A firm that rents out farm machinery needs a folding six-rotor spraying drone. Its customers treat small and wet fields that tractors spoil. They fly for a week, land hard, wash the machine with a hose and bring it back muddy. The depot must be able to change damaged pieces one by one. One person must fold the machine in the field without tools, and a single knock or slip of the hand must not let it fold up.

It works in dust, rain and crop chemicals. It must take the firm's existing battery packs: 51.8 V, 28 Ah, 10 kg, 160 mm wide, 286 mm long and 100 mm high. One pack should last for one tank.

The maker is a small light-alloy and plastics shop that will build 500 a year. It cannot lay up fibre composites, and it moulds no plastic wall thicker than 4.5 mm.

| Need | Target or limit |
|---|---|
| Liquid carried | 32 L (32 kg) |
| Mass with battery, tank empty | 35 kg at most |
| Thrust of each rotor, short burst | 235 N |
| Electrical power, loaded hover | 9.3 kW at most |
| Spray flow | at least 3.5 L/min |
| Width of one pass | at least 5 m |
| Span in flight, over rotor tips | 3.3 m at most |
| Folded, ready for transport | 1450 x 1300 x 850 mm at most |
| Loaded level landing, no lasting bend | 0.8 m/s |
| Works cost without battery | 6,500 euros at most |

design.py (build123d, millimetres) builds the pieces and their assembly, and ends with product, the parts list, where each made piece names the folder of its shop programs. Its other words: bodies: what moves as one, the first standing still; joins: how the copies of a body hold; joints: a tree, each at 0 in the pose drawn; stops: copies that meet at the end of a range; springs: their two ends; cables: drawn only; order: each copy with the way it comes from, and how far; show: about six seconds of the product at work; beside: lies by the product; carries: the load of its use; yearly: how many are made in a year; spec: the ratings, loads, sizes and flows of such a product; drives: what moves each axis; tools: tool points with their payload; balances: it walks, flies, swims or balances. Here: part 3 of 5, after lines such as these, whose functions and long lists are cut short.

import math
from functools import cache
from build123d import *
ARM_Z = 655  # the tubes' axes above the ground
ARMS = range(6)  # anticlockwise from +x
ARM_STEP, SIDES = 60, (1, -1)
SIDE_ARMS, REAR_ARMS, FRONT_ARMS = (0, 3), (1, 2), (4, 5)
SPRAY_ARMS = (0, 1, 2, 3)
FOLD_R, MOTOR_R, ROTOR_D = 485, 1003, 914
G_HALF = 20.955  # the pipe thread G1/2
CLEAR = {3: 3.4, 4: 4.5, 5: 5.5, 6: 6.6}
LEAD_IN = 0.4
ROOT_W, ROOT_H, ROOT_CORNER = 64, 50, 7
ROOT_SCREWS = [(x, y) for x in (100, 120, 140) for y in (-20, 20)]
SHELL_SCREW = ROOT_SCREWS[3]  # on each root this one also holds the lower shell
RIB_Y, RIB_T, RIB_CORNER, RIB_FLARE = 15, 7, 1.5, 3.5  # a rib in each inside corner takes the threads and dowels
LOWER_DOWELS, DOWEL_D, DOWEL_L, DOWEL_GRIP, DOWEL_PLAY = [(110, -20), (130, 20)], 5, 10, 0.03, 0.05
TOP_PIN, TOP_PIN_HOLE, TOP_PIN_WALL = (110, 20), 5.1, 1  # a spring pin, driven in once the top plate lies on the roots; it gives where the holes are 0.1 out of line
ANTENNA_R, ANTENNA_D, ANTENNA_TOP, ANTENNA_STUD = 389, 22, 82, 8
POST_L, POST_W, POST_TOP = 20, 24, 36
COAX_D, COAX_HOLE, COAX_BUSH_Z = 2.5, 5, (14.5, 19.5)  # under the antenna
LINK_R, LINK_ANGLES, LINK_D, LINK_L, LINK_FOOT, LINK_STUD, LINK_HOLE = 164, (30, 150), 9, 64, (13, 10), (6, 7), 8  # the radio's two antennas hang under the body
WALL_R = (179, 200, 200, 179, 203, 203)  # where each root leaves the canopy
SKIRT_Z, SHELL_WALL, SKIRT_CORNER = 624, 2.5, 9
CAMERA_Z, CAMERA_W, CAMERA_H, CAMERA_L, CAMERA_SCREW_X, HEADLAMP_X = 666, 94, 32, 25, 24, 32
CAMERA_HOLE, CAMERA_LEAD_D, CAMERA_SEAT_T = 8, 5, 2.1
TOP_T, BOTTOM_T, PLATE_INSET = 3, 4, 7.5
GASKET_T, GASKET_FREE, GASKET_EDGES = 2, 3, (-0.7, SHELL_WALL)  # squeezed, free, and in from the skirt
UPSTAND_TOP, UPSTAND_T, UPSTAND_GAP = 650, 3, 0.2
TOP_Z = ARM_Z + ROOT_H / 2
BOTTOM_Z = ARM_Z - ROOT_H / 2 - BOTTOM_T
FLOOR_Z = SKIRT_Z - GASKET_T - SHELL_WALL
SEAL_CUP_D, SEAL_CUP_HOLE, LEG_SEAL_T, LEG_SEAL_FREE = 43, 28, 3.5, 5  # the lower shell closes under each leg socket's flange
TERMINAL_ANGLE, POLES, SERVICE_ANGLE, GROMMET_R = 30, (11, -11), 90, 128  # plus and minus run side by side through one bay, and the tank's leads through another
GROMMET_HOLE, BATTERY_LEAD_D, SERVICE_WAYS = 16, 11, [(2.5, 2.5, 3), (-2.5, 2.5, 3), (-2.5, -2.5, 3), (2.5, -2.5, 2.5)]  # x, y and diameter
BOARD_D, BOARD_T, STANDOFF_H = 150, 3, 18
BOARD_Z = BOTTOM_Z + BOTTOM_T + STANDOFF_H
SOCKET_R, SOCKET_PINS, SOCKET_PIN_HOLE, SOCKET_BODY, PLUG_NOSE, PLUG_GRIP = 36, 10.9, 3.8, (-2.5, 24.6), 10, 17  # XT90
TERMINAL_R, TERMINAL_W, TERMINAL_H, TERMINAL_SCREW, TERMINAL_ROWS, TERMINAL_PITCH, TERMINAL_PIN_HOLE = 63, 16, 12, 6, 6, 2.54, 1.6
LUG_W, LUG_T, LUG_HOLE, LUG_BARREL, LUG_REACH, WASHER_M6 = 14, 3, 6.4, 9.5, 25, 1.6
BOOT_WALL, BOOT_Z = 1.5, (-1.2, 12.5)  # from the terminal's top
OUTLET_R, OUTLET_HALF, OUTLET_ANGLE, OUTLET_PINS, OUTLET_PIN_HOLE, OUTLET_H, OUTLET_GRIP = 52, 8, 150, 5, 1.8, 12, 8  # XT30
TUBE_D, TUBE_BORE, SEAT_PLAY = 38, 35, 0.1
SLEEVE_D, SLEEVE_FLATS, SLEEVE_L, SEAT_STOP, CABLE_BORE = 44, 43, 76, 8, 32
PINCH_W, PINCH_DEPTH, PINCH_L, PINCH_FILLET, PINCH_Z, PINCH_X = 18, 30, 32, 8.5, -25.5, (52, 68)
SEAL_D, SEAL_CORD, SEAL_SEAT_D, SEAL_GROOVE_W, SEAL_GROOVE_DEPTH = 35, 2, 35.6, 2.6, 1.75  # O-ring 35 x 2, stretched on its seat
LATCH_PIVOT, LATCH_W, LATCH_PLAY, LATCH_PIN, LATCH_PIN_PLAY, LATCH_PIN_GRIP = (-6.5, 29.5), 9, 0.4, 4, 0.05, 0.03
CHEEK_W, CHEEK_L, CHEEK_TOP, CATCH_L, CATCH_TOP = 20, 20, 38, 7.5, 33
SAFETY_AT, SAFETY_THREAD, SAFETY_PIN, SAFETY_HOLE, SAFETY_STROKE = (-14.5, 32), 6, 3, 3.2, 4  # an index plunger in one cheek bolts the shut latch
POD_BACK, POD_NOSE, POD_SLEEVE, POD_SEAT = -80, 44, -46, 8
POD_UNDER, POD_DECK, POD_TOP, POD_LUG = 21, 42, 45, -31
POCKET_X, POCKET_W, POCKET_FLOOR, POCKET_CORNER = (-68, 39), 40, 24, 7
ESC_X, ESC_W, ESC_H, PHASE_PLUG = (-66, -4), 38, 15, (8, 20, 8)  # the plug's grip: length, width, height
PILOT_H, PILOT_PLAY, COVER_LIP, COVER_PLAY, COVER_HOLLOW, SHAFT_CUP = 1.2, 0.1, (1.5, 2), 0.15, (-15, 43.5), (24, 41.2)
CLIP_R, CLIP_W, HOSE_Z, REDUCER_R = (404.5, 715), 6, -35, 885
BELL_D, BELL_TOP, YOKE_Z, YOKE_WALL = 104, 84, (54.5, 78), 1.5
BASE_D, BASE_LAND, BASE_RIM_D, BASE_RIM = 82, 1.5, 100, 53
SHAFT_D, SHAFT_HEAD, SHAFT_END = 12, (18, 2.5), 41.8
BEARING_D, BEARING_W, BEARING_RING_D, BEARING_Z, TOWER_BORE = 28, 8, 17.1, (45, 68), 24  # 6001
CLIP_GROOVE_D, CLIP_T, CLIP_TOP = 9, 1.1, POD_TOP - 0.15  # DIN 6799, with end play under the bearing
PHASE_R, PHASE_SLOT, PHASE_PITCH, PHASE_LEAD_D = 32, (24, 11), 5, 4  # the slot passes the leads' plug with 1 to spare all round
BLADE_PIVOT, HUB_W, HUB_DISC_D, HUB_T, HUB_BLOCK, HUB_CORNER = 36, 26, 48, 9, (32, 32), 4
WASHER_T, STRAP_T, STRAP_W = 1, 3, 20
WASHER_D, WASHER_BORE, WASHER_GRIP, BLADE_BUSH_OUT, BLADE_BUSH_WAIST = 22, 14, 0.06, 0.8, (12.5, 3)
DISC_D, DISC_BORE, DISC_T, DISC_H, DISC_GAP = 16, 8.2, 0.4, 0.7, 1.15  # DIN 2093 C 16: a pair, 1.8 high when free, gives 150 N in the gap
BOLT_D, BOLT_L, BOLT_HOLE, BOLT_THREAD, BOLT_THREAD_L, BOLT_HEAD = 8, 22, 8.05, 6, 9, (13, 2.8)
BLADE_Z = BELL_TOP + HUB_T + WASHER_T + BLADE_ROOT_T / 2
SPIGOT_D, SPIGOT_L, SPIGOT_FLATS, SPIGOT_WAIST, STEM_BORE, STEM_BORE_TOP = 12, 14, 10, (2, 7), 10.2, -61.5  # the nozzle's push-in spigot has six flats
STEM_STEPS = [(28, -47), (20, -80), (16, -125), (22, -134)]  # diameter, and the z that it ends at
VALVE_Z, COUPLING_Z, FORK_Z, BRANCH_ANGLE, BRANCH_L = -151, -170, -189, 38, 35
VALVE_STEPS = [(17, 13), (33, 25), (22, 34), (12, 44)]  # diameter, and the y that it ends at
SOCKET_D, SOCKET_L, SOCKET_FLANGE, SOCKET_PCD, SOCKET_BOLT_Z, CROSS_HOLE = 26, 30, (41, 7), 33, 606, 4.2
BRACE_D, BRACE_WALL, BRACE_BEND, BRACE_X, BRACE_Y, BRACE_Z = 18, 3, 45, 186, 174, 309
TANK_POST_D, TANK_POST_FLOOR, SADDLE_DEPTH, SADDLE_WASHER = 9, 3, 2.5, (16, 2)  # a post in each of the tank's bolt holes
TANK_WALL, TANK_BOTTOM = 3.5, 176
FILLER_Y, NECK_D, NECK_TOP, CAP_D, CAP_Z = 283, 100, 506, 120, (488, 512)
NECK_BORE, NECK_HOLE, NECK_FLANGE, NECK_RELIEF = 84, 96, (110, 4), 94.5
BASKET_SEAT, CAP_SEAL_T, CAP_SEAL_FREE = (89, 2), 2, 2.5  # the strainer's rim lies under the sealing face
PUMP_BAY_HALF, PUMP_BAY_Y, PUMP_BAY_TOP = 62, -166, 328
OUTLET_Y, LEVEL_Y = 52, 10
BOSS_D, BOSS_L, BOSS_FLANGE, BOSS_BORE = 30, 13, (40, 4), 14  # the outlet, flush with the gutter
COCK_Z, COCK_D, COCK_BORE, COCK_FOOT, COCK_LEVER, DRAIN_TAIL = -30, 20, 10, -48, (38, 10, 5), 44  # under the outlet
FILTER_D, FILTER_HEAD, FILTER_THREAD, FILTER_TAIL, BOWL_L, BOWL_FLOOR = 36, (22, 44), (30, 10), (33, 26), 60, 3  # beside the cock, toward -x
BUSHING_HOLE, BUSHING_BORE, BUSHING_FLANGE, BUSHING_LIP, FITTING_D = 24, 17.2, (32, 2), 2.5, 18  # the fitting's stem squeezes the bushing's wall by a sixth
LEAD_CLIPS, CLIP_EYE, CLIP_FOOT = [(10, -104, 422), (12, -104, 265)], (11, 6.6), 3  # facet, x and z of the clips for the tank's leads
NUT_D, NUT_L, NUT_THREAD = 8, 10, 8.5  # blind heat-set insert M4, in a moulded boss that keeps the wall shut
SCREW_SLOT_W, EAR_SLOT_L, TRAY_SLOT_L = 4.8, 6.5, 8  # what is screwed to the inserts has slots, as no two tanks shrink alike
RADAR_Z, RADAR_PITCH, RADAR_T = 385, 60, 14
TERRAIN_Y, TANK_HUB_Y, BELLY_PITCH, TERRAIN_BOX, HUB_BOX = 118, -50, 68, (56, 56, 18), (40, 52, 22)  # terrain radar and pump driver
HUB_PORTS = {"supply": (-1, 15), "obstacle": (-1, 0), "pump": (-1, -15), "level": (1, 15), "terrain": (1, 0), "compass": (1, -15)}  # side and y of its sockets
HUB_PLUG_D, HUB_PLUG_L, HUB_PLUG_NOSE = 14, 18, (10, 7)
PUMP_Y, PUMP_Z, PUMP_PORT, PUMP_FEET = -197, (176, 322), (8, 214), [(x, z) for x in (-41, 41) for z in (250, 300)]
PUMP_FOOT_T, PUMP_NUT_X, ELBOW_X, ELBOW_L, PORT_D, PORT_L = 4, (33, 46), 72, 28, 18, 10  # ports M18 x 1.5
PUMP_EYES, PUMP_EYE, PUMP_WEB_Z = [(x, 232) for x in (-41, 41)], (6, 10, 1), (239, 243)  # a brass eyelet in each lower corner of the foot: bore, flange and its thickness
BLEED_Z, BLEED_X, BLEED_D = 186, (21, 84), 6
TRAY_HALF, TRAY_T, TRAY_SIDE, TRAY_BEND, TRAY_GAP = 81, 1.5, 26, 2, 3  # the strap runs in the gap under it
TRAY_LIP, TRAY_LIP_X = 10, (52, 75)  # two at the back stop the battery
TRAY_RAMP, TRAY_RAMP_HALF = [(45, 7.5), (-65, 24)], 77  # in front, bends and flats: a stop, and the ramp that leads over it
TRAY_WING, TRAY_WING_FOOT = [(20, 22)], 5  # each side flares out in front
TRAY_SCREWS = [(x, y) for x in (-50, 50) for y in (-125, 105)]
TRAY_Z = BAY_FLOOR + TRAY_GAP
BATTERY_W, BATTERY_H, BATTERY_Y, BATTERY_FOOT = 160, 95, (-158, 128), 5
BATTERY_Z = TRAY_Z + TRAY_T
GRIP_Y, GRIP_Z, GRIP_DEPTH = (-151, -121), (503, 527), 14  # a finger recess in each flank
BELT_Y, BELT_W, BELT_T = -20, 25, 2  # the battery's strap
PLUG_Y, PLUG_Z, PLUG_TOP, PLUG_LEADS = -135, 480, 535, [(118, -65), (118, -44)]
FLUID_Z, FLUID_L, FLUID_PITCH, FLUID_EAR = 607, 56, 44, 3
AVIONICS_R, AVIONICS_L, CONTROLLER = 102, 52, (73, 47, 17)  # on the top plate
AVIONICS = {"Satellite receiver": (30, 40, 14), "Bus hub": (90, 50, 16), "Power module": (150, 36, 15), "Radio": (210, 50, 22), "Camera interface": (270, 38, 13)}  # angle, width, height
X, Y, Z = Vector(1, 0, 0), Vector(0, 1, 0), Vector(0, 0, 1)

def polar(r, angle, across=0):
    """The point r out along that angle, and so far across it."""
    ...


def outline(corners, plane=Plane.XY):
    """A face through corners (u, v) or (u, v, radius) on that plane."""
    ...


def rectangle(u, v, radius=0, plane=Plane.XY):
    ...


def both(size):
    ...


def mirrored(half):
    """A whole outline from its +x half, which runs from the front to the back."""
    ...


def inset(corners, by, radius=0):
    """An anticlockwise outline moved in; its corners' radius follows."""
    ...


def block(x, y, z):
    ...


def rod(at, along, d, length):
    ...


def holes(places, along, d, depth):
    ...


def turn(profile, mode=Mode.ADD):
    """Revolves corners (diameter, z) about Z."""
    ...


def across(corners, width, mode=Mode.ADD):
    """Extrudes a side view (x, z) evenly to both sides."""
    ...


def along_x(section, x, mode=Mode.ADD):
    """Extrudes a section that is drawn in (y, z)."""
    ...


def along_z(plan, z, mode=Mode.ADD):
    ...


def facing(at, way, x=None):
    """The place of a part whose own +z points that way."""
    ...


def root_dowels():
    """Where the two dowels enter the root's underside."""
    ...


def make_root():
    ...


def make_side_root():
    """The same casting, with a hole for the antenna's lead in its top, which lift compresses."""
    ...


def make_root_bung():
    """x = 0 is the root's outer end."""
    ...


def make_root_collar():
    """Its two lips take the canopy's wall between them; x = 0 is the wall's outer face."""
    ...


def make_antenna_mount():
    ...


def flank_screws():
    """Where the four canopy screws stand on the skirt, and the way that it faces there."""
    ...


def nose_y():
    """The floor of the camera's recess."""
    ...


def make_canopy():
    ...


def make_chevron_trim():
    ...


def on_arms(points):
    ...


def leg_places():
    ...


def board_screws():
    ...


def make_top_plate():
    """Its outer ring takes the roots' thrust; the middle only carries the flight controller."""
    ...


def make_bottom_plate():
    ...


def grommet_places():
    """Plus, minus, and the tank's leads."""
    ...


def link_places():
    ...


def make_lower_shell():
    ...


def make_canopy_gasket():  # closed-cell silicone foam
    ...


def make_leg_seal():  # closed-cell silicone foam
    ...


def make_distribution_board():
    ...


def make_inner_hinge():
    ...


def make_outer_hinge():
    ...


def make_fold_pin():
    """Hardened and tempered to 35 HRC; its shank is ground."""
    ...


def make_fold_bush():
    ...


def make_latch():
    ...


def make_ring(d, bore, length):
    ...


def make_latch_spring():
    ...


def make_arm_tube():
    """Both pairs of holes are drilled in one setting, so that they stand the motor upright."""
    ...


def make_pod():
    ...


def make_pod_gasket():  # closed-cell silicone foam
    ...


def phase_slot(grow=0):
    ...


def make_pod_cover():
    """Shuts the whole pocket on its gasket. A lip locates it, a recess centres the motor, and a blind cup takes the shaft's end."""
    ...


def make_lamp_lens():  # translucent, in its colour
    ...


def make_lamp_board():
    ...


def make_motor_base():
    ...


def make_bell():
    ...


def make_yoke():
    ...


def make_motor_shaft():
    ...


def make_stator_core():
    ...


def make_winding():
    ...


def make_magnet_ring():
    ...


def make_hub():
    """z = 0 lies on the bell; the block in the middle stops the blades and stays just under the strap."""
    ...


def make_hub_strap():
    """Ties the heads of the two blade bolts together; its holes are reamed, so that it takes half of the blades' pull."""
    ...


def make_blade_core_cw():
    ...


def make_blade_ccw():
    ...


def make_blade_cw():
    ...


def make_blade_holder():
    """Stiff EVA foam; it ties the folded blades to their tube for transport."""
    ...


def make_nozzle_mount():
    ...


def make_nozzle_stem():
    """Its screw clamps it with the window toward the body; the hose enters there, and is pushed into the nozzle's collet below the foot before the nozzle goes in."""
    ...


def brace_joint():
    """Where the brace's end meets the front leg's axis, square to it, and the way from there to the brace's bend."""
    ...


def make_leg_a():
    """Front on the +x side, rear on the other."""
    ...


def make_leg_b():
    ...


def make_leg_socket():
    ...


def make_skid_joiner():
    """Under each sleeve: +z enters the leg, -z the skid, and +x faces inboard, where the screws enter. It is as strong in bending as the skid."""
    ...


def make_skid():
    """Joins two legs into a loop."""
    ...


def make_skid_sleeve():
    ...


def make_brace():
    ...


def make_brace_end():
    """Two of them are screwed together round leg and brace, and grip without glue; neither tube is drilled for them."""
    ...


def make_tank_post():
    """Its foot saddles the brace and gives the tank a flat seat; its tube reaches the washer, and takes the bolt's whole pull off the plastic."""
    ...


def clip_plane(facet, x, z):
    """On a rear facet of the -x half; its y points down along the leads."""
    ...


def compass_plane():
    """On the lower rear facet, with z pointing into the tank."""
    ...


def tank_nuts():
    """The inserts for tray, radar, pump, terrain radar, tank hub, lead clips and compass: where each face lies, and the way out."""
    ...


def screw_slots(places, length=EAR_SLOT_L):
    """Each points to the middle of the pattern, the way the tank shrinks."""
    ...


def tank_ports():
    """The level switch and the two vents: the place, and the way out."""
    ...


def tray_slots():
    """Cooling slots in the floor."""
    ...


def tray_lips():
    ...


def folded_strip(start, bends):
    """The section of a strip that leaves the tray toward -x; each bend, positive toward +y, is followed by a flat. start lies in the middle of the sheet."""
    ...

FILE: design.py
def make_battery_tray():
    (front, back), middle = BATTERY_Y, TRAY_T / 2
    with BuildPart() as tray:
        half = [(TRAY_HALF + TRAY_T, 0, TRAY_BEND + TRAY_T), (TRAY_HALF + TRAY_T, TRAY_SIDE), (TRAY_HALF, TRAY_SIDE), (TRAY_HALF, TRAY_T, TRAY_BEND)]
        extrude(outline(mirrored(half), Plane.XZ.offset(-front)), back - front, dir=Y)
        inside, outside = back + TRAY_BEND, back + TRAY_BEND + TRAY_T
        for x in tray_lips():
            along_x(outline([(back, 0), (outside, 0, TRAY_BEND + TRAY_T), (outside, TRAY_LIP), (inside, TRAY_LIP), (inside, TRAY_T, TRAY_BEND), (back, TRAY_T)]), x)
        along_x(outline(folded_strip((front, middle), TRAY_RAMP)), both(2 * TRAY_RAMP_HALF))
        for side in (1, -1):
            along_z(outline([(side * x, y, r) for y, x, r in folded_strip((front, TRAY_HALF + middle), TRAY_WING)]), (TRAY_WING_FOOT, TRAY_SIDE))
        along_z(tray_slots(), (0, TRAY_T), Mode.SUBTRACT)
        along_z(screw_slots(TRAY_SCREWS, TRAY_SLOT_L), (0, TRAY_T), Mode.SUBTRACT)
    return tray.part


# ---------------------------------------------------------------- standard parts

def key_socket(top, flats, depth):
    along_z(Face(Wire.make_polygon([polar(flats / math.sqrt(3), 60 * k) for k in range(6)])), (top - depth, top), Mode.SUBTRACT)


def shank(d, length):
    return [(0, -length), (0.76 * d, -length), (d, 0.12 * d - length), (d, 0)]


@cache
def make_cap_screw(d, length):  # ISO 4762
    head, key = {3: (5.5, 2.5), 4: (7, 3), 5: (8.5, 4), 6: (10, 5)}[d]
    with BuildPart() as screw:
        turn(shank(d, length) + [(head, 0), (head, 0.9 * d), (head - 0.2 * d, d), (0, d)])
        key_socket(d, key, 0.55 * d)
    return screw.part


@cache
def make_button_screw(d, length):  # ISO 7380
    head, high = {3: 5.7, 4: 7.6, 5: 9.5}[d], 0.55 * d
    with BuildPart() as screw:
        turn(shank(d, length) + [(head, 0), (head, 0.15 * high), (0.85 * head, 0.55 * high), (0.45 * head, high), (0, high)])
        key_socket(high, {3: 2, 4: 2.5, 5: 3}[d], 0.6 * high)
    return screw.part


@cache
def make_countersunk_screw(d, length):  # ISO 10642
    with BuildPart() as screw:
        turn(shank(d, length)[:3] + [(d, -0.62 * d), (2.24 * d, 0), (0, 0)])
        key_socket(0, {4: 2.5, 6: 4}[d], 0.38 * d)
    return screw.part


@cache
def make_set_screw(d, length):  # ISO 4026
    with BuildPart() as screw:
        turn(shank(d, length) + [(0, 0)])
        key_socket(0, d / 2, 0.4 * d)
    return screw.part


def make_lock_nut(d):  # ISO 10511
    flats, body, high = {4: (7, 3.2, 5), 5: (8, 4.7, 6.2)}[d]
    with BuildPart() as nut:
        with BuildSketch():
            RegularPolygon(flats / 2, 6, major_radius=False)
        extrude(amount=body)
        turn([(0, body), (0.94 * flats, body), (0.8 * flats, high), (0, high)])
        holes([(0, 0, 0)], Z, d, high)
    return nut.part


def make_thin_nut():  # ISO 4035 M6
    with BuildPart() as nut:
        with BuildSketch():
            RegularPolygon(5, 6, major_radius=False)
            Circle(3, mode=Mode.SUBTRACT)
        extrude(amount=3)
    return nut.part


def make_saddle_washer():
    """z = 0 lies under the brace."""
    d, floor = SADDLE_WASHER
    with BuildPart() as washer:
        turn([(CLEAR[5], -floor), (d, -floor), (d, SADDLE_DEPTH), (CLEAR[5], SADDLE_DEPTH)])
        holes([(0, -d, BRACE_D / 2)], Y, BRACE_D, 2 * d)
    return washer.part


@cache
def make_spring_pin():  # ISO 8752, as it sits in its hole
    d, bore = TOP_PIN_HOLE, TOP_PIN_HOLE - 2 * TOP_PIN_WALL
    with BuildPart() as pin:
        turn([(bore, 0), (d - 0.7, 0), (d, -0.9), (d, 0.9 - DOWEL_L), (d - 0.7, -DOWEL_L), (bore, -DOWEL_L)])
        add(block(both(0.6), (0, d), (-DOWEL_L, 0)), mode=Mode.SUBTRACT)
    return pin.part


@cache
def make_plunger():
    """An index plunger's body; z = 0 lies on the cheek."""
    inside = (LATCH_W + LATCH_PLAY - CHEEK_W) / 2 + 0.3
    with BuildPart() as body:
        with BuildSketch():
            RegularPolygon(4, 6, major_radius=False)
        extrude(amount=4)
        add(rod((0, 0, inside), Z, SAFETY_THREAD, 6 - inside))
        holes([(0, 0, inside)], Z, SAFETY_PIN + 0.06, 6 - inside)
        holes([(0, 0, -3)], Z, 4.4, SAFETY_STROKE + 2)
    return body.part


@cache
def make_plunger_pin():  # its spring lies behind its collar, and is left off
    tip = LATCH_W / 2 - CHEEK_W / 2 - SAFETY_STROKE + 0.5
    with BuildPart() as pin:
        turn([(0, tip), (SAFETY_PIN - 0.6, tip), (SAFETY_PIN, tip + 0.3), (SAFETY_PIN, -3), (4.3, -3), (4.3, -1), (SAFETY_PIN, -1), (SAFETY_PIN, 6), (6, 6), (6, 8), (10, 10), (10, 13, 1), (0, 13)])
    return pin.part


@cache
def make_dowel(d, length):  # ISO 2338
    with BuildPart() as dowel:
        turn([(0, 0), (0.8 * d, 0), (d, 0.1 * d), (d, length - 0.1 * d), (0.8 * d, length), (0, length)])
    return dowel.part


@cache
def make_o_ring():
    with BuildPart() as ring:
        Torus((SEAL_D + SEAL_CORD) / 2, SEAL_CORD / 2)
    return ring.part


@cache
def make_e_clip():  # DIN 6799
    with BuildPart() as clip:
        turn([(CLIP_GROOVE_D, 0), (18.5, 0), (18.5, CLIP_T), (CLIP_GROOVE_D, CLIP_T)])
        add(block((0, 10), both(7.6), (0, CLIP_T)), mode=Mode.SUBTRACT)
    return clip.part


def make_bush_insert():  # heat-set M3 x 4
    with BuildPart() as insert:
        turn([(3, 0), (4, 0), (4, -4), (3, -4)])
    return insert.part


def make_standoff():
    with BuildPart() as standoff:
        with BuildSketch():
            RegularPolygon(2.75, 6, major_radius=False)
            Circle(1.5, mode=Mode.SUBTRACT)
        extrude(amount=STANDOFF_H)
    return standoff.part


def make_blade_bolt():
    """A low-head shoulder screw; it is tightened onto the floor of the hub's seat, and two disc springs give the blade its friction."""
    head, high = BOLT_HEAD
    with BuildPart() as bolt:
        turn([(d, z - BOLT_L) for d, z in shank(BOLT_THREAD, BOLT_THREAD_L)] + [(BOLT_D - 0.04, -BOLT_L), (BOLT_D - 0.04, 0), (head, 0), (head, high - 1), (head - 3, high), (0, high)])
        key_socket(high, 4, 2.5)
    return bolt.part


def make_disc_spring():  # DIN 2093, part way down from its free height of 0.9
    with BuildPart() as spring:
        turn([(DISC_BORE, DISC_H - DISC_T), (DISC_D - 0.5, 0), (DISC_D, 0), (DISC_D, DISC_T), (DISC_BORE + 0.5, DISC_H), (DISC_BORE, DISC_H)])
    return spring.part


def make_tank_insert():  # its knurls and grooves are left off
    with BuildPart() as insert:
        turn([(0, -NUT_L), (NUT_D, -NUT_L), (NUT_D, 0), (4, 0), (4, -NUT_THREAD), (0, -NUT_THREAD)])
    return insert.part


def make_grommet(ways):
    """It closes round each of its leads."""
    seat = GROMMET_HOLE + 1
    with BuildPart() as grommet:
        turn([(0, -1.5), (GROMMET_HOLE + 4, -1.5), (GROMMET_HOLE + 4, 0), (seat, 0), (seat, SHELL_WALL), (seat + 0.8, SHELL_WALL), (GROMMET_HOLE - 1, SHELL_WALL + 2), (0, SHELL_WALL + 2)])
        for x, y, d in ways:
            holes([(x, y, -2)], Z, d, 10)
    return grommet.part


def phase_ways():
    return [(PHASE_R, y) for y in (-PHASE_PITCH, 0, PHASE_PITCH)]


@cache
def make_lead_bush():  # a slit from each way to its side closes as it goes in, and is left off
    """It is wrapped round the three phase leads once their plug has passed motor base and pod cover, and pushed up into both."""
    under = POD_DECK - COVER_LIP[1]
    with BuildPart() as bush:
        along_z(phase_slot(0.3), (under, BASE_RIM))
        along_z(phase_slot(1.2), (under - 1, under))
        holes(phase_ways(), Z, PHASE_LEAD_D, BELL_TOP)
    return bush.part


def make_camera_grommet():
    with BuildPart() as grommet:
        turn([(CAMERA_LEAD_D, 0), (CAMERA_HOLE + 0.4, 0), (CAMERA_HOLE + 0.4, -CAMERA_SEAT_T), (CAMERA_HOLE + 4, -CAMERA_SEAT_T), (CAMERA_HOLE + 4, -CAMERA_SEAT_T - 1.5), (CAMERA_LEAD_D, -CAMERA_SEAT_T - 1.5)])
    return grommet.part


def make_hose_clip():
    with BuildPart() as clip:
        with BuildSketch() as section:
            Circle(TUBE_D / 2 + 2)
            add(rectangle(both(7), (HOSE_Z, 0)))
            with Locations((0, HOSE_Z)):
                Circle(6.5)
                Circle(4.3, mode=Mode.SUBTRACT)
            Circle((TUBE_D - SEAT_PLAY) / 2, mode=Mode.SUBTRACT)
        along_x(section.sketch, both(CLIP_W))
    return clip.part


def make_lead_clip():
    """A P-clip whose eye lies along y."""
    with BuildPart() as clip:
        add(block((-5.5, CLIP_EYE[0]), both(10), (0, CLIP_FOOT)))
        add(rod((CLIP_EYE[0], -5, CLIP_EYE[1]), Y, 12.6, 10))
        holes([(CLIP_EYE[0], -5, CLIP_EYE[1])], Y, 10, 10)
        holes([(0, 0, 0)], Z, CLEAR[4], CLIP_FOOT)
    return clip.part


# ---------------------------------------------------------------- bought electrics

def make_case(length, width, height, fan=False):
    """A cased board, with a row of sockets in each end."""
    with BuildPart() as case:
        along_z(rectangle(both(length), both(width), 4), (0, height))
        chamfer(case.edges().group_by(Axis.Z)[-1], 1)
        add([block((x - 1.5, x + 1.5), both(width - 12), (4, 10)) for x in both(length)], mode=Mode.SUBTRACT)
        if fan:
            turn([(14, height - 4), (36, height - 4), (36, height), (14, height)], Mode.SUBTRACT)
            with Locations((0, 0, height - 2.5)), PolarLocations(12, 7):
                Box(11, 1, 4, rotation=(35, 0, 0))
    return case.part


def phase_plug_nose():
    """Three poles in a row; one bevelled edge is the key."""
    half, low, high = PHASE_PLUG[1] / 2 - 1, POCKET_FLOOR + ESC_H / 2 - 3, POCKET_FLOOR + ESC_H / 2 + 3
    return outline([(-half, low), (half, low), (half, high - 2), (half - 2, high), (-half, high)])


def make_speed_controller():
    with BuildPart() as esc:
        along_z(rectangle(ESC_X, both(ESC_W), 6), (POCKET_FLOOR, POCKET_FLOOR + ESC_H))
        chamfer(esc.edges().group_by(Axis.Z)[-1], 1)
        along_x(phase_plug_nose(), (ESC_X[1] - PLUG_NOSE, ESC_X[1]), Mode.SUBTRACT)
    return esc.part


def make_phase_plug():
    (length, width, height), middle = PHASE_PLUG, POCKET_FLOOR + ESC_H / 2
    with BuildPart() as plug:
        along_x(phase_plug_nose(), (ESC_X[1] - PLUG_NOSE, ESC_X[1]))
        along_x(rectangle(both(width), (middle - height / 2, middle + height / 2), 2), (ESC_X[1], ESC_X[1] + length))
    return plug.part


def xt90_section(wall=0):
    """The bevelled edge, on +y, is the key and marks minus."""
    return outline(inset([(-10.4, 0), (10.4, 0), (10.4, 7), (7.4, 10.5), (-10.4, 10.5)], wall))


def make_motor_socket():  # its pins are left off
    """XT90, lying on the board; its mouth faces out along x."""
    with BuildPart() as socket:
        along_x(xt90_section(), SOCKET_BODY)
        along_x(xt90_section(1.2), (SOCKET_BODY[1] - PLUG_NOSE, SOCKET_BODY[1]), Mode.SUBTRACT)
    return socket.part


def make_motor_plug():
    with BuildPart() as plug:
        along_x(xt90_section(1.2), (SOCKET_BODY[1] - PLUG_NOSE, SOCKET_BODY[1]))
        along_x(xt90_section(0.2), (SOCKET_BODY[1], SOCKET_BODY[1] + PLUG_GRIP))
    return plug.part


def xt30_plan(wall=0):
    """The bevelled end, on -x, is the key and marks minus."""
    return outline(inset([(-5.1, -1.3), (-3.4, -2.6), (5.1, -2.6), (5.1, 2.6), (-3.4, 2.6), (-5.1, 1.3)], wall))


def make_outlet_socket():  # its pins are left off
    with BuildPart() as socket:
        along_z(xt30_plan(), (0, OUTLET_H / 2))
        along_z(xt30_plan(0.6), (OUTLET_H / 2, OUTLET_H))
    return socket.part


def make_outlet_plug():
    with BuildPart() as plug:
        along_z(xt30_plan(), (OUTLET_H / 2, OUTLET_H + OUTLET_GRIP))
        along_z(xt30_plan(0.6), (OUTLET_H / 2, OUTLET_H), Mode.SUBTRACT)
    return plug.part


def make_battery_terminal():  # its 36 pins are left off
    with BuildPart() as terminal:
        along_z(rectangle(both(TERMINAL_W), both(TERMINAL_W), 1), (0, TERMINAL_H))
        holes([(0, 0, 2)], Z, TERMINAL_SCREW, TERMINAL_H)
    return terminal.part


def make_battery_lug():
    """A tube lug for 25 mm2; its barrel points along x."""
    with BuildPart() as lug:
        along_z(outline([(-LUG_W / 2, -LUG_W / 2, LUG_W / 2), (12, -LUG_W / 2, 2), (12, LUG_W / 2, 2), (-LUG_W / 2, LUG_W / 2, LUG_W / 2)]), (0, LUG_T))
        add(rod((10, 0, LUG_BARREL / 2 - 0.5), X, LUG_BARREL, LUG_REACH - 10))
        holes([(0, 0, 0)], Z, LUG_HOLE, LUG_T)
    return lug.part


def make_terminal_boot():
    """It grips the terminal's top and covers lug and screw; the lug's flat palm leaves by a notch."""
    low, high = BOOT_Z
    with BuildPart() as boot:
        along_z(rectangle(both(TERMINAL_W + 2 * BOOT_WALL), both(TERMINAL_W + 2 * BOOT_WALL), 2.5), BOOT_Z)
        along_z(rectangle(both(TERMINAL_W - 0.4), both(TERMINAL_W - 0.4), 1), (low, high - BOOT_WALL), Mode.SUBTRACT)
        add(block((0, TERMINAL_W), both(LUG_W), (low, LUG_T)), mode=Mode.SUBTRACT)
    return boot.part


def make_link_antenna():
    """A sleeve dipole that hangs from the lower shell; its lead leaves through its stud."""
    (foot, high), (stud, length) = LINK_FOOT, LINK_STUD
    with BuildPart() as antenna:
        turn([(0, -LINK_L), (LINK_D, -LINK_L, 3), (LINK_D, -high - 4), (foot, -high), (foot, 0), (stud, 0), (stud, length), (0, length)])
    return antenna.part


def make_antenna():
    with BuildPart() as antenna:
        turn([(0, -12), (ANTENNA_STUD, -12), (ANTENNA_STUD, 0), (ANTENNA_D, 0), (ANTENNA_D, ANTENNA_TOP - POST_TOP, 3), (0, ANTENNA_TOP - POST_TOP)])
    return antenna.part


def make_camera():
    """z points forward from its seat in the nose."""
    with BuildPart() as camera:
        with BuildSketch():
            SlotOverall(CAMERA_W, CAMERA_H)
        extrude(amount=CAMERA_L)
        fillet(camera.edges().group_by(Axis.Z)[-1], 3)
        add([block(both(30), (y - 2, y + 2), (12, CAMERA_L)) for y in both(CAMERA_H)], mode=Mode.SUBTRACT)
        holes([(x, 0, CAMERA_L) for x in both(2 * HEADLAMP_X)], -Z, 19, 3)
        holes([(0, 0, CAMERA_L)], -Z, 17, 5)
        holes([(x, 0, 0) for x in both(2 * CAMERA_SCREW_X)], Z, 3, 9)
    return camera.part


@cache
def make_lens(d, high):
    with BuildPart() as lens:
        turn([(0, 0), (d, 0), (d, 0.6 * high), (d / 2, high, d / 6), (0, high)])
    return lens.part


def make_radar():
    with BuildPart() as radar:
        along_z(rectangle(both(RADAR_PITCH + 2), both(RADAR_PITCH + 2), 5), (0, RADAR_T))
        chamfer(radar.edges().group_by(Axis.Z)[-1], 2)
        ears = [(x, y, 0) for x in both(RADAR_PITCH) for y in both(RADAR_PITCH)]
        add([rod(p, Z, 15, 5) for p in ears])
        add(block(both(16), (-RADAR_PITCH / 2 - 5, 0), (0, 10)))
        along_z(screw_slots([ear[:2] for ear in ears]), (0, 5), Mode.SUBTRACT)
        holes([(x, y, 5) for x, y, _ in ears], Z, 10, RADAR_T)
    return radar.part


def make_belly_box(width, length, height):
    """A sealed case with two ears, that hangs under the tank."""
    with BuildPart() as box:
        along_z(rectangle(both(width), both(length), 5), (-height, 0))
        chamfer(box.edges().group_by(Axis.Z)[0], 1.5)
        along_z(rectangle(both(14), both(BELLY_PITCH + 12), 5), (-3, 0))
        along_z(screw_slots([(0, y) for y in both(BELLY_PITCH)]), (-3, 0), Mode.SUBTRACT)
    return box.part


def hub_ports():
    """Each socket of the tank hub, with z pointing out."""
    return {name: facing((side * HUB_BOX[0] / 2, y, -HUB_BOX[2] / 2), X * side, Z) for name, (side, y) in HUB_PORTS.items()}


def hub_plug_nose():
    """Round, with a flat as its key."""
    d, length = HUB_PLUG_NOSE
    return rod((0, 0, 0), -Z, d, length) - block((d / 2 - 1, d), both(d), (-length, 0))


def make_tank_hub():
    with BuildPart() as hub:
        add(make_belly_box(*HUB_BOX))
        add([port * hub_plug_nose() for port in hub_ports().values()], mode=Mode.SUBTRACT)
    return hub.part


def make_hub_plug():
    with BuildPart() as plug:
        turn([(0, 0), (HUB_PLUG_D, 0), (HUB_PLUG_D, HUB_PLUG_L / 2), (HUB_PLUG_D - 3, HUB_PLUG_L), (0, HUB_PLUG_L)])
        add(hub_plug_nose())
    return plug.part


def battery_window():
    """The bone-shaped field on the battery's face."""
    return outline(mirrored([(4, -11), (11, -16), (38, -16, 3), (38, 16, 3), (11, 16), (4, 11)]))


def battery_windows():
    return [facing((0, BATTERY_Y[0] + 1, BATTERY_Z + BATTERY_FOOT + BATTERY_H / 2 + z), -Y, X) for z in (31, -31)]


def make_battery():
    low, high, front = BATTERY_Z + BATTERY_FOOT, BATTERY_Z + BATTERY_FOOT + BATTERY_H, BATTERY_Y[0]
    with BuildPart() as battery:
        extrude(rectangle(both(BATTERY_W - 4), (low, high - 2), 5, Plane.XZ.offset(-front - 1)), BATTERY_Y[1] - front - 1, dir=Y)
        for y in (front, BATTERY_Y[1] - 44):
            extrude(rectangle(both(BATTERY_W), (low, high), 4, Plane.XZ.offset(-y)), 44, dir=Y)
        for x in both(BATTERY_W - 22):
            along_x(outline([(front, BATTERY_Z), (BATTERY_Y[1] - 8, BATTERY_Z), (BATTERY_Y[1], low), (front, low)]), (x - 5, x + 5))
        for side in (1, -1):
            along_x(rectangle(GRIP_Y, GRIP_Z, 5), sorted(side * x for x in (BATTERY_W / 2 - GRIP_DEPTH, BATTERY_W / 2)), Mode.SUBTRACT)
        add([block((x - 8, x + 8), (front + 44, BATTERY_Y[1] - 44), (high - 3, high)) for x in both(BATTERY_W - 26)])
        add([block((x - 2, x + 2), (front, front + 1.5), (low, high)) for x in (-52, -44, 44, 52)], mode=Mode.SUBTRACT)
        add(block(both(84), (front, front + 1), (low, high)), mode=Mode.SUBTRACT)
        holes([(x, front, z) for x in both(BATTERY_W - 12) for z in (low + 6, high - 6)], Y, 6, 3)
        holes([(BATTERY_W / 2, PLUG_Y + y, PLUG_Z) for y in both(14)], -X, 7, 13)
    return battery.part


def make_battery_window():
    with BuildPart() as window:
        along_z(battery_window(), (0, 2))
    return window.part


def make_battery_side():
    with BuildPart() as side:
        along_z(rectangle(both(190), both(66), 6), (0, 1.5))
    return side.part


def make_battery_strap():
    top, flank = BATTERY_Z + BATTERY_FOOT + BATTERY_H, TRAY_HALF + TRAY_T
    side = BATTERY_W / 2 - 0.5
    loop = mirrored([(flank, TRAY_Z), (flank, TRAY_Z + TRAY_SIDE), (side, TRAY_Z + TRAY_SIDE + 4), (side, top - 9), (side - 4.5, top)])
    with BuildPart() as strap:
        extrude(Plane.XZ.offset(BELT_W / 2 - BELT_Y) * (outline(inset(loop, -BELT_T)) - outline(loop)), BELT_W, dir=Y)
    return strap.part


def make_battery_plug():
    """Its pins enter the battery's flank; its grip reaches round the front corner, and its leads rise from the back."""
    flank, front, (x, y0), (_, y1) = BATTERY_W / 2, BATTERY_Y[0], *PLUG_LEADS
    plan = [(66, front - 9, 2), (92, front - 9, 8), (x + 11, -122, 14), (x + 11, y1 + 9, 5), (x - 13, y1 + 9, 5), (x - 13, -112, 6), (flank + 6, -120), (flank, -120), (flank, front - 0.5), (66, front - 0.5, 2)]
    with BuildPart() as plug:
        along_z(outline(plan), (PLUG_Z - 15, PLUG_Z + 15))
        add(block((flank, x + 12), (y0 + 3, 0), (PLUG_Z - 15, PLUG_Z - 1)), mode=Mode.SUBTRACT)
        along_z(rectangle((x - 13, x + 11), (y0 - 12, y1 + 9), 5), (PLUG_Z + 15, PLUG_TOP - 14))
        along_z(rectangle((x - 9, x + 9), (y0 - 9, y1 + 8), 7), (PLUG_Z + 15, PLUG_TOP))
        add([rod((flank, PLUG_Y + y, PLUG_Z), -X, 7, 12) for y in both(14)])
    return plug.part


# ---------------------------------------------------------------- bought plumbing

def make_pump():
    """Motor on top, diaphragm head and pressure switch below, a port on each side, and a foot toward the tank."""
    (low, high), (port_y, port_z), back = PUMP_Z, PUMP_PORT, PUMP_BAY_Y - PUMP_Y
    reach = PUMP_NUT_X[0] + PORT_L
    with BuildPart() as pump:
        turn([(0, 228), (50, 228), (58, 234), (58, 252), (50, 254), (50, high, 4), (0, high)])
        with Locations((0, 0, 286)), PolarLocations(25, 10, 18):
            Box(4, 4, 60)
        along_z(rectangle(both(48), (-22, 24), 8), (low + 16, 230))
        along_z(rectangle(both(42), (-20, 18), 6), (low + 4, low + 16))
        along_z(rectangle(both(30), (-16, 14), 4), (low, low + 4))
        add(rod((-reach, port_y, port_z), X, PORT_D, 2 * reach))
        extrude(outline(mirrored([(22, port_z, 3), (36, 225, 3), (48, 225, 6), (48, high - 3, 5)]), Plane.XZ.offset(-back)), PUMP_FOOT_T, dir=-Y)
        along_z(outline(mirrored([(22, -14), (46, back - PUMP_FOOT_T)])), PUMP_WEB_Z)
        along_x(outline([(-22, 230), (-31, 236), (-31, 256), (-22, 285)]), both(5))
        add(block(both(30), (0, back), (250, high - 8)))
        extrude(Plane.XZ.offset(-back) * screw_slots(PUMP_FEET), PUMP_FOOT_T, dir=-Y, mode=Mode.SUBTRACT)
        holes([(x, back, z) for x, z in PUMP_EYES], -Y, PUMP_EYE[0], PUMP_FOOT_T)
        holes([(0, 0, 256)], Z, 36, 56)
        holes([(0, 0, 238)], Z, 8.1, high)
        holes([(-reach, port_y, port_z)], X, 8, 2 * reach)
    return pump.part


def make_pump_eyelet():
    d, flange, thick = PUMP_EYE
    with BuildPart() as eyelet:
        turn([(CLEAR[4], 0), (d, 0), (d, PUMP_FOOT_T), (flange, PUMP_FOOT_T), (flange, PUMP_FOOT_T + thick), (CLEAR[4], PUMP_FOOT_T + thick)])
    return eyelet.part


def make_bleed_tube():
    """A stub of clear hose on the pump head's bleed port; it is unplugged to prime the pump."""
    return make_ring(BLEED_D, BLEED_D - 2, BLEED_X[1] - BLEED_X[0])


def make_bleed_plug():
    with BuildPart() as plug:
        turn([(0, -8), (BLEED_D - 2, -8), (BLEED_D - 2, 0), (11, 0, 2), (11, 10, 4), (0, 10)])
    return plug.part


def make_pump_rotor():
    with BuildPart() as rotor:
        turn([(0, 238.1), (8, 238.1), (8, 256.1), (35, 256.1), (35, 311.9), (8, 311.9), (8, PUMP_Z[1] - 1), (0, PUMP_Z[1] - 1)])
    return rotor.part


def make_union_nut():
    length = PUMP_NUT_X[1] - PUMP_NUT_X[0]
    with BuildPart() as nut:
        turn([(PORT_D, 0), (22, 0), (24, 1), (24, length - 1), (22, length), (8, length), (8, PORT_L), (PORT_D, PORT_L)])
        with Locations((0, 0, length / 2)), PolarLocations(12.6, 10):
            Cylinder(1.4, length, mode=Mode.SUBTRACT)
    return nut.part


def make_elbow():
    """From the union nut along x, then out along z."""
    reach = ELBOW_X - PUMP_NUT_X[1]
    with BuildPart() as elbow:
        add(rod((0, 0, 0), X, 18, reach))
        with Locations((reach, 0, 0)):
            add(Solid.revolve(outline([(0, -11), (10.5, -11, 6), (10.5, ELBOW_L), (0, ELBOW_L)], Plane.XZ), 360, Axis.Z))
        holes([(0, 0, 0)], X, 8, reach)
        holes([(reach, 0, -5)], Z, 12.2, ELBOW_L + 5)
    return elbow.part


def make_reducer():
    with BuildPart() as reducer:
        turn([(8.2, -17), (15, -17), (15, -4), (12, -1), (12, 3), (13, 5), (13, 17), (6.2, 17), (6.2, 0), (8.2, 0)])
    return reducer.part


def make_tank_bushing():
    """z = 0 lies on the tank's outside, and z points in; the lip springs out behind the wall."""
    (flange, high), seat, lip = BUSHING_FLANGE, BUSHING_HOLE + 0.4, TANK_WALL + BUSHING_LIP
    with BuildPart() as bushing:
        turn([(BUSHING_BORE, -high), (flange, -high), (flange, 0), (seat, 0), (seat, TANK_WALL), (seat + 2, TANK_WALL), (BUSHING_HOLE - 1, lip), (BUSHING_BORE, lip)])
    return bushing.part


def fitting_stem():
    """From a fitting's shoulder, through the bushing, to the end of its barb."""
    (flange, high), lip = BUSHING_FLANGE, TANK_WALL + BUSHING_LIP
    return [(flange, -high - 3), (flange, -high), (FITTING_D, -high), (FITTING_D, lip), (FITTING_D + 1.2, lip), (FITTING_D - 1, lip + 2)]


def make_outlet_boss():
    """z = 0 lies on the tank's outside, to which its flange is spin-welded."""
    (flange, high), pilot = BOSS_FLANGE, BOSS_D - 0.2
    with BuildPart() as boss:
        turn([(BOSS_BORE, TANK_WALL), (pilot, TANK_WALL), (pilot, 0), (flange, 0), (flange, -high), (BOSS_D, -high), (BOSS_D, -BOSS_L), (G_HALF, -BOSS_L), (G_HALF, -1), (BOSS_BORE, -1)])
    return boss.part


def make_suction_filter():
    """A three-way cock under the boss: toward -x it feeds the filter's head, whose outlet faces forward, and toward +x the drain's hose tail. Two lugs stop its lever."""
    (neck, face), (thread_d, thread_l), (tail_x, tail_y), (_, lever_w, lever_t) = FILTER_HEAD, FILTER_THREAD, FILTER_TAIL, COCK_LEVER
    middle, mouth = Vector(0, 0, COCK_Z), Vector(-face - thread_l, 0, COCK_Z)
    with BuildPart() as body:
        turn([(0, -2), (G_HALF, -2), (G_HALF, -BOSS_L), (COCK_D + 8, -BOSS_L), (COCK_D + 8, COCK_FOOT), (0, COCK_FOOT)])
        add([rod(middle, X, 13, DRAIN_TAIL), rod(middle + X * (DRAIN_TAIL - 8), X, 14.5, 4), rod(middle, -X, COCK_D, neck), rod(middle - X * neck, -X, FILTER_D - 1, face - neck),
             rod(mouth, X, thread_d, thread_l), rod(middle - X * tail_x, -Y, 18, tail_y)])
        add([block((x - 2, x + 2), (lever_w / 2, lever_w / 2 + 3), (COCK_FOOT - lever_t, COCK_FOOT)) for x in both(18)])
        holes([middle - Z * COCK_D / 2], Z, COCK_D, COCK_D)
        holes([(0, 0, COCK_FOOT)], Z, COCK_BORE, -COCK_FOOT)
        holes([mouth], X, COCK_BORE, face + thread_l + DRAIN_TAIL)
        add(facing(mouth, X) * make_ring(thread_d - 5, thread_d - 11, face + thread_l - tail_x + 3), mode=Mode.SUBTRACT)
        holes([middle - X * tail_x - Y * tail_y], Y, 12.2, tail_y - 10)
    return body.part


def make_cock_lever():
    """The plug, with its L port, and the lever, which points where the liquid goes: to the filter, nowhere, or to the drain."""
    (length, width, high), d, stem, foot = COCK_LEVER, COCK_D - 0.1, COCK_BORE - 0.1, COCK_FOOT - 0.3
    with BuildPart() as lever:
        turn([(0, COCK_Z + d / 2), (d, COCK_Z + d / 2), (d, COCK_Z - d / 2), (stem, COCK_Z - d / 2), (stem, foot), (0, foot)])
        along_z(rectangle((-length, width / 2), both(width), width / 2), (foot - high, foot))
        holes([(0, 0, COCK_Z - COCK_BORE / 2 - 0.5)], Z, COCK_BORE, COCK_D)
        holes([(0, 0, COCK_Z)], -X, COCK_BORE - 0.5, COCK_D)
    return lever.part


def make_filter_bowl():
    """z = 0 lies against the filter's head."""
    (d, length), floor = FILTER_THREAD, BOWL_L - BOWL_FLOOR
    with BuildPart() as bowl:
        turn([(d, 0), (FILTER_D, 0), (FILTER_D, length + 2), (d + 1, length + 5), (d, BOWL_L, 4), (0, BOWL_L), (0, floor), (d - 5, floor), (d - 5, length + 1), (d, length + 1)])
    return bowl.part


def make_filter_screen():  # its mesh is drawn as holes
    start, end = FILTER_THREAD[1], BOWL_L - BOWL_FLOOR
    with BuildPart() as screen:
        turn([(15, start), (17, start), (17, end), (15, end)])
        holes([(-FILTER_D, 0, z) for z in range(start + 8, end - 4, 10)], X, 7, 2 * FILTER_D)
    return screen.part


def make_level_switch():
    with BuildPart() as switch:
        turn([(0, -14), (12, -14), (12, fitting_stem()[0][1]), *fitting_stem(), (6, fitting_stem()[-1][1]), (6, 14), (14, 14), (14, 32), (6, 32), (6, 40), (0, 40)])
    return switch.part


def make_vent():
    """It lets air in as the tank empties, and shuts against liquid."""
    with BuildPart() as vent:
        turn([(0, -14), (38, -14), (44, -11), (44, fitting_stem()[0][1]), *fitting_stem(), (8, fitting_stem()[-1][1]), (8, -6), (0, -6)])
        with Locations((0, 0, -10)), PolarLocations(26, 6):
            Cylinder(7, 10, mode=Mode.SUBTRACT)
        holes([(-22, 0, -3.5)], X, 2, 44)
    return vent.part


def make_filler_strainer():
    with BuildPart() as basket:
        turn([(0, -50), (76, -50), (NECK_BORE - 1, 0), (BASKET_SEAT[0] - 0.6, 0), (BASKET_SEAT[0] - 0.6, 1.5), (NECK_BORE - 3, 1.5), (74, -49), (0, -49)])
        with Locations((0, 0, -49.5)), PolarLocations(24, 8):
            Cylinder(7, 1, mode=Mode.SUBTRACT)
    return basket.part


def make_filler_cap():
    """The tank breathes through a valve in its boss, at the very top."""
    low, high = CAP_Z
    with BuildPart() as cap:
        turn([(NECK_D, low), (CAP_D - 4, low), (CAP_D - 6, high, 3), (44, high), (40, high + 3), (0, high + 3), (0, NECK_TOP + CAP_SEAL_T), (NECK_D, NECK_TOP + CAP_SEAL_T)])
        with Locations((0, 0, (low + high) / 2 - 1)), PolarLocations(CAP_D / 2 - 4, 12):
            Cylinder(4, high - low - 2)
        holes([(0, 0, NECK_TOP)], Z, 8, high + 2 - NECK_TOP)
        holes([(-CAP_D / 4, 0, high + 1.2)], X, 1.5, CAP_D / 2)
    return cap.part

def make_fluid_block(outlets):
    """The flow meter, or with four outlets the manifold; two ears take screws from below, and its inlet faces -y."""
    drop = FLUID_Z - FLOOR_Z
    with BuildPart() as body:
        along_z(rectangle(both(34), both(FLUID_L), 6), (2 * drop + 2, 0))
        along_z(rectangle(both(FLUID_PITCH + 10), both(10), 4), (-FLUID_EAR, 0))
        holes([(x, 0, 0) for x in both(FLUID_PITCH)], -Z, CLEAR[3], FLUID_EAR)
        holes([(0, -FLUID_L / 2, drop)], Y, 12.2, FLUID_L - 10 if outlets else FLUID_L)
        for y in both(22) if outlets else ():
            holes([(-20, y, drop)], X, 8.2, 40)
    return body.part


def branches():
    """Where each branch of the Y ends, with z pointing along the jet."""
    ways = [Vector(0, side * math.sin(math.radians(BRANCH_ANGLE)), -math.cos(math.radians(BRANCH_ANGLE))) for side in (1, -1)]
    return [facing(Z * FORK_Z + way * BRANCH_L, way, X) for way in ways]


def make_nozzle_body():
    """Push-in inlet, anti-drip valve toward the tail, winged coupling, and the Y. The stem's screws bear on the flats that suit its arm."""
    top = STEM_STEPS[-1][1]
    with BuildPart() as body:
        turn([(0, top + SPIGOT_L), (SPIGOT_D - 2 * LEAD_IN, top + SPIGOT_L), (SPIGOT_D, top + SPIGOT_L - LEAD_IN), (SPIGOT_D, top), (20, top), (20, VALVE_Z - 10), (17, VALVE_Z - 10), (17, COUPLING_Z),
              (26, COUPLING_Z), (26, FORK_Z - 2), (19, FORK_Z - 6), (0, FORK_Z - 6)])
        with BuildSketch(Plane.XY.offset(top + SPIGOT_WAIST[0])):
            Circle(SPIGOT_D)
            RegularPolygon(SPIGOT_FLATS / 2, 6, major_radius=False, mode=Mode.SUBTRACT)
        extrude(amount=SPIGOT_WAIST[1] - SPIGOT_WAIST[0], mode=Mode.SUBTRACT)
        add([rod((0, start, VALVE_Z), Y, d, end - start) for (d, end), start in zip(VALVE_STEPS, [0] + [y for _, y in VALVE_STEPS])])
        add(block(both(4), both(38), (FORK_Z + 1, COUPLING_Z)))
        for place in branches():
            add(place * rod((0, 0, 0), -Z, 16, BRANCH_L - 4))
        holes([(0, 0, FORK_Z - 4)], Z, 6.2, top + SPIGOT_L + 4 - FORK_Z)
        for place in branches():
            add(place * rod((0, 0, 0), -Z, 5, BRANCH_L - 1), mode=Mode.SUBTRACT)
    return body.part


def make_nozzle_cap():
    with BuildPart() as cap:
        turn([(16, -12), (30, -12), (30, 3), (22, 6), (19, 12), (10, 12), (10, 3), (16, 3)])
        for side in (1, -1):
            across([(side * 14, -10), (side * 18, -8, 1), (side * 21, 9, 1), (side * 9, 10), (side * 9, 4), (side * 14, 2)], 2.4)
    return cap.part


def make_nozzle_tip():
    with BuildPart() as tip:
        turn([(5, 0), (16, 0), (16, 3), (10, 3), (10, 15, 2), (1.2, 15), (1.2, 12), (5, 10)])
        along_x(outline([(0, 12.5), (1, 15), (-1, 15)]), both(12), Mode.SUBTRACT)
    return tip.part


# ---------------------------------------------------------------- places

def arm(k):
    return Pos(0, 0, ARM_Z) * Rot(0, 0, ARM_STEP * k)


def fold(k):
    return arm(k) * Pos(FOLD_R, 0, 0)


def pod(k):
    return arm(k) * Pos(MOTOR_R, 0, 0)


def rotor(k):
    """The blades stand square to the arm."""
    return pod(k) * Rot(0, 0, 90)


def nozzle(k):
    """Every pair of tips stands fore and aft."""
    return pod(k) * Rot(0, 0, -ARM_STEP * k)


def blades(arms):
    return [rotor(k) * Rot(0, 0, angle) * Pos(BLADE_PIVOT, 0, BLADE_Z) for k in arms for angle in (0, 180)]


def lamp(k):
    return pod(k) * facing((POD_NOSE, 0, 0), X, Z)


def motor_socket(k):
    return Rot(0, 0, ARM_STEP * k) * Pos(SOCKET_R, 0, BOARD_Z + BOARD_T)


def outlets():
    """The power module's, then the tank's; minus is the inner pole."""
    return [Rot(0, 0, OUTLET_ANGLE) * Pos(OUTLET_R, y, BOARD_Z + BOARD_T) for y in reversed(both(2 * OUTLET_HALF))]


def avionics(name):
    return Rot(0, 0, AVIONICS[name][0]) * Pos(AVIONICS_R, 0, TOP_Z + TOP_T)


def brace_joints():
    """Front +x, rear +x, front -x, rear -x: the origin on the leg's axis, z toward the brace, x along the leg."""
    flip = lambda v, sx, sy: Vector(sx * v.X, sy * v.Y, v.Z)
    return [facing(*[flip(v, sx, sy) for v in brace_joint()]) for sx in (1, -1) for sy in (1, -1)]


def elbows():
    """The suction elbow points down, the delivery elbow up and forward."""
    return [facing((side * PUMP_NUT_X[1], PUMP_Y + PUMP_PORT[0], PUMP_PORT[1]), way, X * side) for side, way in ((1, -Z), (-1, Vector(0, *polar(1, 130)).normalized()))]


HALF_TURN, UNDER = Rot(0, 0, 180), Rot(180, 0, 0)
CAMERA = facing((0, nose_y(), CAMERA_Z), -Y, X)
BEARING_PLACES = [pod(k) * Pos(0, 0, z) for k in ARMS for z in BEARING_Z]
LUGS = [Rot(0, 0, TERMINAL_ANGLE) * Pos(TERMINAL_R, y, BOARD_Z + BOARD_T + TERMINAL_H) for y in POLES]
SAFETIES = [fold(k) * facing((SAFETY_AT[0], CHEEK_W / 2, SAFETY_AT[1]), Y, X) for k in ARMS]
TEE_HALVES = [joint * side for joint in brace_joints() for side in (Pos(), HALF_TURN)]
NUTS = [facing(at, way) for at, way in tank_nuts()]
NUT_GRIPS = [TRAY_GAP + TRAY_T] * 4 + [5] * 4 + [PUMP_FOOT_T] * 4 + [3] * 4 + [CLIP_FOOT] * 2 + [3] * 2
PORTS = [facing(at, -way, X) for at, way in tank_ports()]
CLIP_PLACES = [Location(clip_plane(*clip)) for clip in LEAD_CLIPS]
TANK_HUB = Pos(0, TANK_HUB_Y, TANK_BOTTOM)
OUTLET, COMPASS = Pos(0, OUTLET_Y, TANK_BOTTOM), Location(compass_plane())
BOWL = OUTLET * facing((-FILTER_HEAD[1], 0, COCK_Z), -X, Y)
HUB_PLUGS = {name: TANK_HUB * port for name, port in hub_ports().items()}
BLEED = facing((-BLEED_X[0], PUMP_Y, BLEED_Z), -X)
ELBOW_MOUTH = Pos(ELBOW_X - PUMP_NUT_X[1], 0, ELBOW_L)
REDUCERS = [arm(k) * facing((REDUCER_R, 0, HOSE_Z), X) for k in SPRAY_ARMS]

if __name__ == "__main__":
    root, side_root, collar, bung, antenna_mount, antenna = make_root(), make_side_root(), make_root_collar(), make_root_bung(), make_antenna_mount(), make_antenna()
    inner_hinge, outer_hinge, fold_pin, fold_bush, latch, spring = make_inner_hinge(), make_outer_hinge(), make_fold_pin(), make_fold_bush(), make_latch(), make_latch_spring()
    tube, pod_body, pod_cover, esc, lens, lamp_board = make_arm_tube(), make_pod(), make_pod_cover(), make_speed_controller(), make_lamp_lens(), make_lamp_board()
    base, bell, yoke, shaft, core, winding, magnets = make_motor_base(), make_bell(), make_yoke(), make_motor_shaft(), make_stator_core(), make_winding(), make_magnet_ring()
    inner_ring, outer_ring = make_ring(BEARING_RING_D, SHAFT_D, BEARING_W), make_ring(BEARING_D, BEARING_RING_D + 0.1, BEARING_W)
    hub, strap, blade_ccw, blade_cw, blade_bolt, blade_washer = make_hub(), make_hub_strap(), make_blade_ccw(), make_blade_cw(), make_blade_bolt(), make_ring(WASHER_D, WASHER_BORE, WASHER_T)
    core_cw, disc_spring, pod_gasket, phase_plug, holder, joiner, hub_plug = make_blade_core_cw(), make_disc_spring(), make_pod_gasket(), make_phase_plug(), make_blade_holder(), make_skid_joiner(), make_hub_plug()
    mount, stem, nozzle_body, nozzle_cap, nozzle_tip, hose_clip = make_nozzle_mount(), make_nozzle_stem(), make_nozzle_body(), make_nozzle_cap(), make_nozzle_tip(), make_hose_clip()
    leg_a, leg_b, leg_socket, skid, sleeve, brace, brace_end = make_leg_a(), make_leg_b(), make_leg_socket(), make_skid(), make_skid_sleeve(), make_brace(), make_brace_end()
    tank_post, saddle_washer = make_tank_post(), make_saddle_washer()
    m4x16, button_m3x8, nut_m4, nut_m5 = make_cap_screw(4, 16), make_button_screw(3, 8), make_lock_nut(4), make_lock_nut(5)
    socket, plug, tank_insert, union_nut, elbow, reducer, vent = make_motor_socket(), make_motor_plug(), make_tank_insert(), make_union_nut(), make_elbow(), make_reducer(), make_vent()
    assembly = Compound(children=[
        Pos(0, 0, BOTTOM_Z) * make_bottom_plate(),  # Bottom plate-1
        Pos(0, 0, TOP_Z) * make_top_plate(),  # Top plate-1
        *[arm(k) * root for k in REAR_ARMS + FRONT_ARMS],  # Root
        *[arm(k) * side_root for k in SIDE_ARMS],  # Side root
        *[arm(k) * facing(Vector(at) + Z * RIB_T, -Z) * make_dowel(DOWEL_D, DOWEL_L) for k in ARMS for at in root_dowels()],  # Root dowel
        *[arm(k) * Pos(*TOP_PIN, ROOT_H / 2 + TOP_T) * make_spring_pin() for k in ARMS],  # Top pin
        *[fold(k) * Pos(-SEAT_STOP, 0, 0) * bung for k in ARMS],  # Root bung
        *[arm(k) * Pos(WALL_R[k], 0, 0) * collar for k in ARMS],  # Root collar
        *[Pos(*p, TOP_Z + TOP_T) * make_cap_screw(4, 10) for p in on_arms(ROOT_SCREWS)],  # Top screw
        *[Pos(*p, BOTTOM_Z) * UNDER * make_button_screw(4, 12) for p in on_arms([p for p in ROOT_SCREWS if p != SHELL_SCREW])],  # Bottom screw
        make_lower_shell(),  # Lower shell-1
        *[Pos(*p, FLOOR_Z) * UNDER * make_button_screw(4, 20) for p in on_arms([SHELL_SCREW])],  # Shell screw
        *[facing(at - way * (SHELL_WALL + UPSTAND_GAP), way) * make_bush_insert() for at, way in flank_screws()],  # Shell insert
        *[Pos(*p, FLOOR_Z) * make_grommet([(0, 0, BATTERY_LEAD_D)]) for p in grommet_places()[:2]],  # Grommet
        Pos(*grommet_places()[2], FLOOR_Z) * make_grommet(SERVICE_WAYS),  # Service grommet-1
        *[Pos(*p, BOTTOM_Z - SOCKET_FLANGE[1] - LEG_SEAL_T) * make_leg_seal() for p in leg_places()],  # Leg seal
        Pos(0, 0, SKIRT_Z - GASKET_T) * make_canopy_gasket(),  # Canopy gasket-1
        make_canopy(),  # Canopy-1
        make_chevron_trim(),  # Chevron trim-1
        *[facing(at, way) * button_m3x8 for at, way in flank_screws()],  # Canopy screw
        CAMERA * make_camera(),  # Camera-1
        CAMERA * Pos(0, 0, CAMERA_L - 5) * make_lens(17, 3),  # Camera lens-1
        *[CAMERA * Pos(x, 0, CAMERA_L - 3) * make_lens(19, 3.5) for x in both(2 * HEADLAMP_X)],  # Headlamp
        *[CAMERA * Pos(x, 0, -CAMERA_SEAT_T) * UNDER * button_m3x8 for x in both(2 * CAMERA_SCREW_X)],  # Camera screw
        CAMERA * make_camera_grommet(),  # Camera grommet-1
        *[arm(k) * Pos(ANTENNA_R, 0, 0) * antenna_mount for k in SIDE_ARMS],  # Antenna mount
        *[arm(k) * facing((ANTENNA_R, PINCH_W / 2, PINCH_Z), Y) * m4x16 for k in SIDE_ARMS],  # Antenna screw
        *[arm(k) * Pos(ANTENNA_R, 0, COAX_BUSH_Z[0]) * make_ring(COAX_HOLE + 0.3, COAX_D, COAX_BUSH_Z[1] - COAX_BUSH_Z[0]) for k in SIDE_ARMS],  # Coax grommet
        *[arm(k) * Pos(ANTENNA_R, 0, POST_TOP) * antenna for k in SIDE_ARMS],  # Antenna
        *[Pos(*p, FLOOR_Z) * make_link_antenna() for p in link_places()],  # Link antenna
        *[Pos(*p, FLOOR_Z + SHELL_WALL) * make_thin_nut() for p in link_places()],  # Link nut

        *[Pos(*p, BOTTOM_Z + BOTTOM_T) * make_standoff() for p in board_screws()],  # Standoff
        Pos(0, 0, BOARD_Z) * make_distribution_board(),  # Distribution board-1
        *[Pos(*p, BOTTOM_Z) * UNDER * make_button_screw(3, 10) for p in board_screws()],  # Standoff screw
        *[Pos(*p, BOARD_Z + BOARD_T) * button_m3x8 for p in board_screws()],  # Board screw
        *[lug * Pos(0, 0, -TERMINAL_H) * make_battery_terminal() for lug in LUGS],  # Battery terminal
        *[lug * make_battery_lug() for lug in LUGS],  # Battery lug
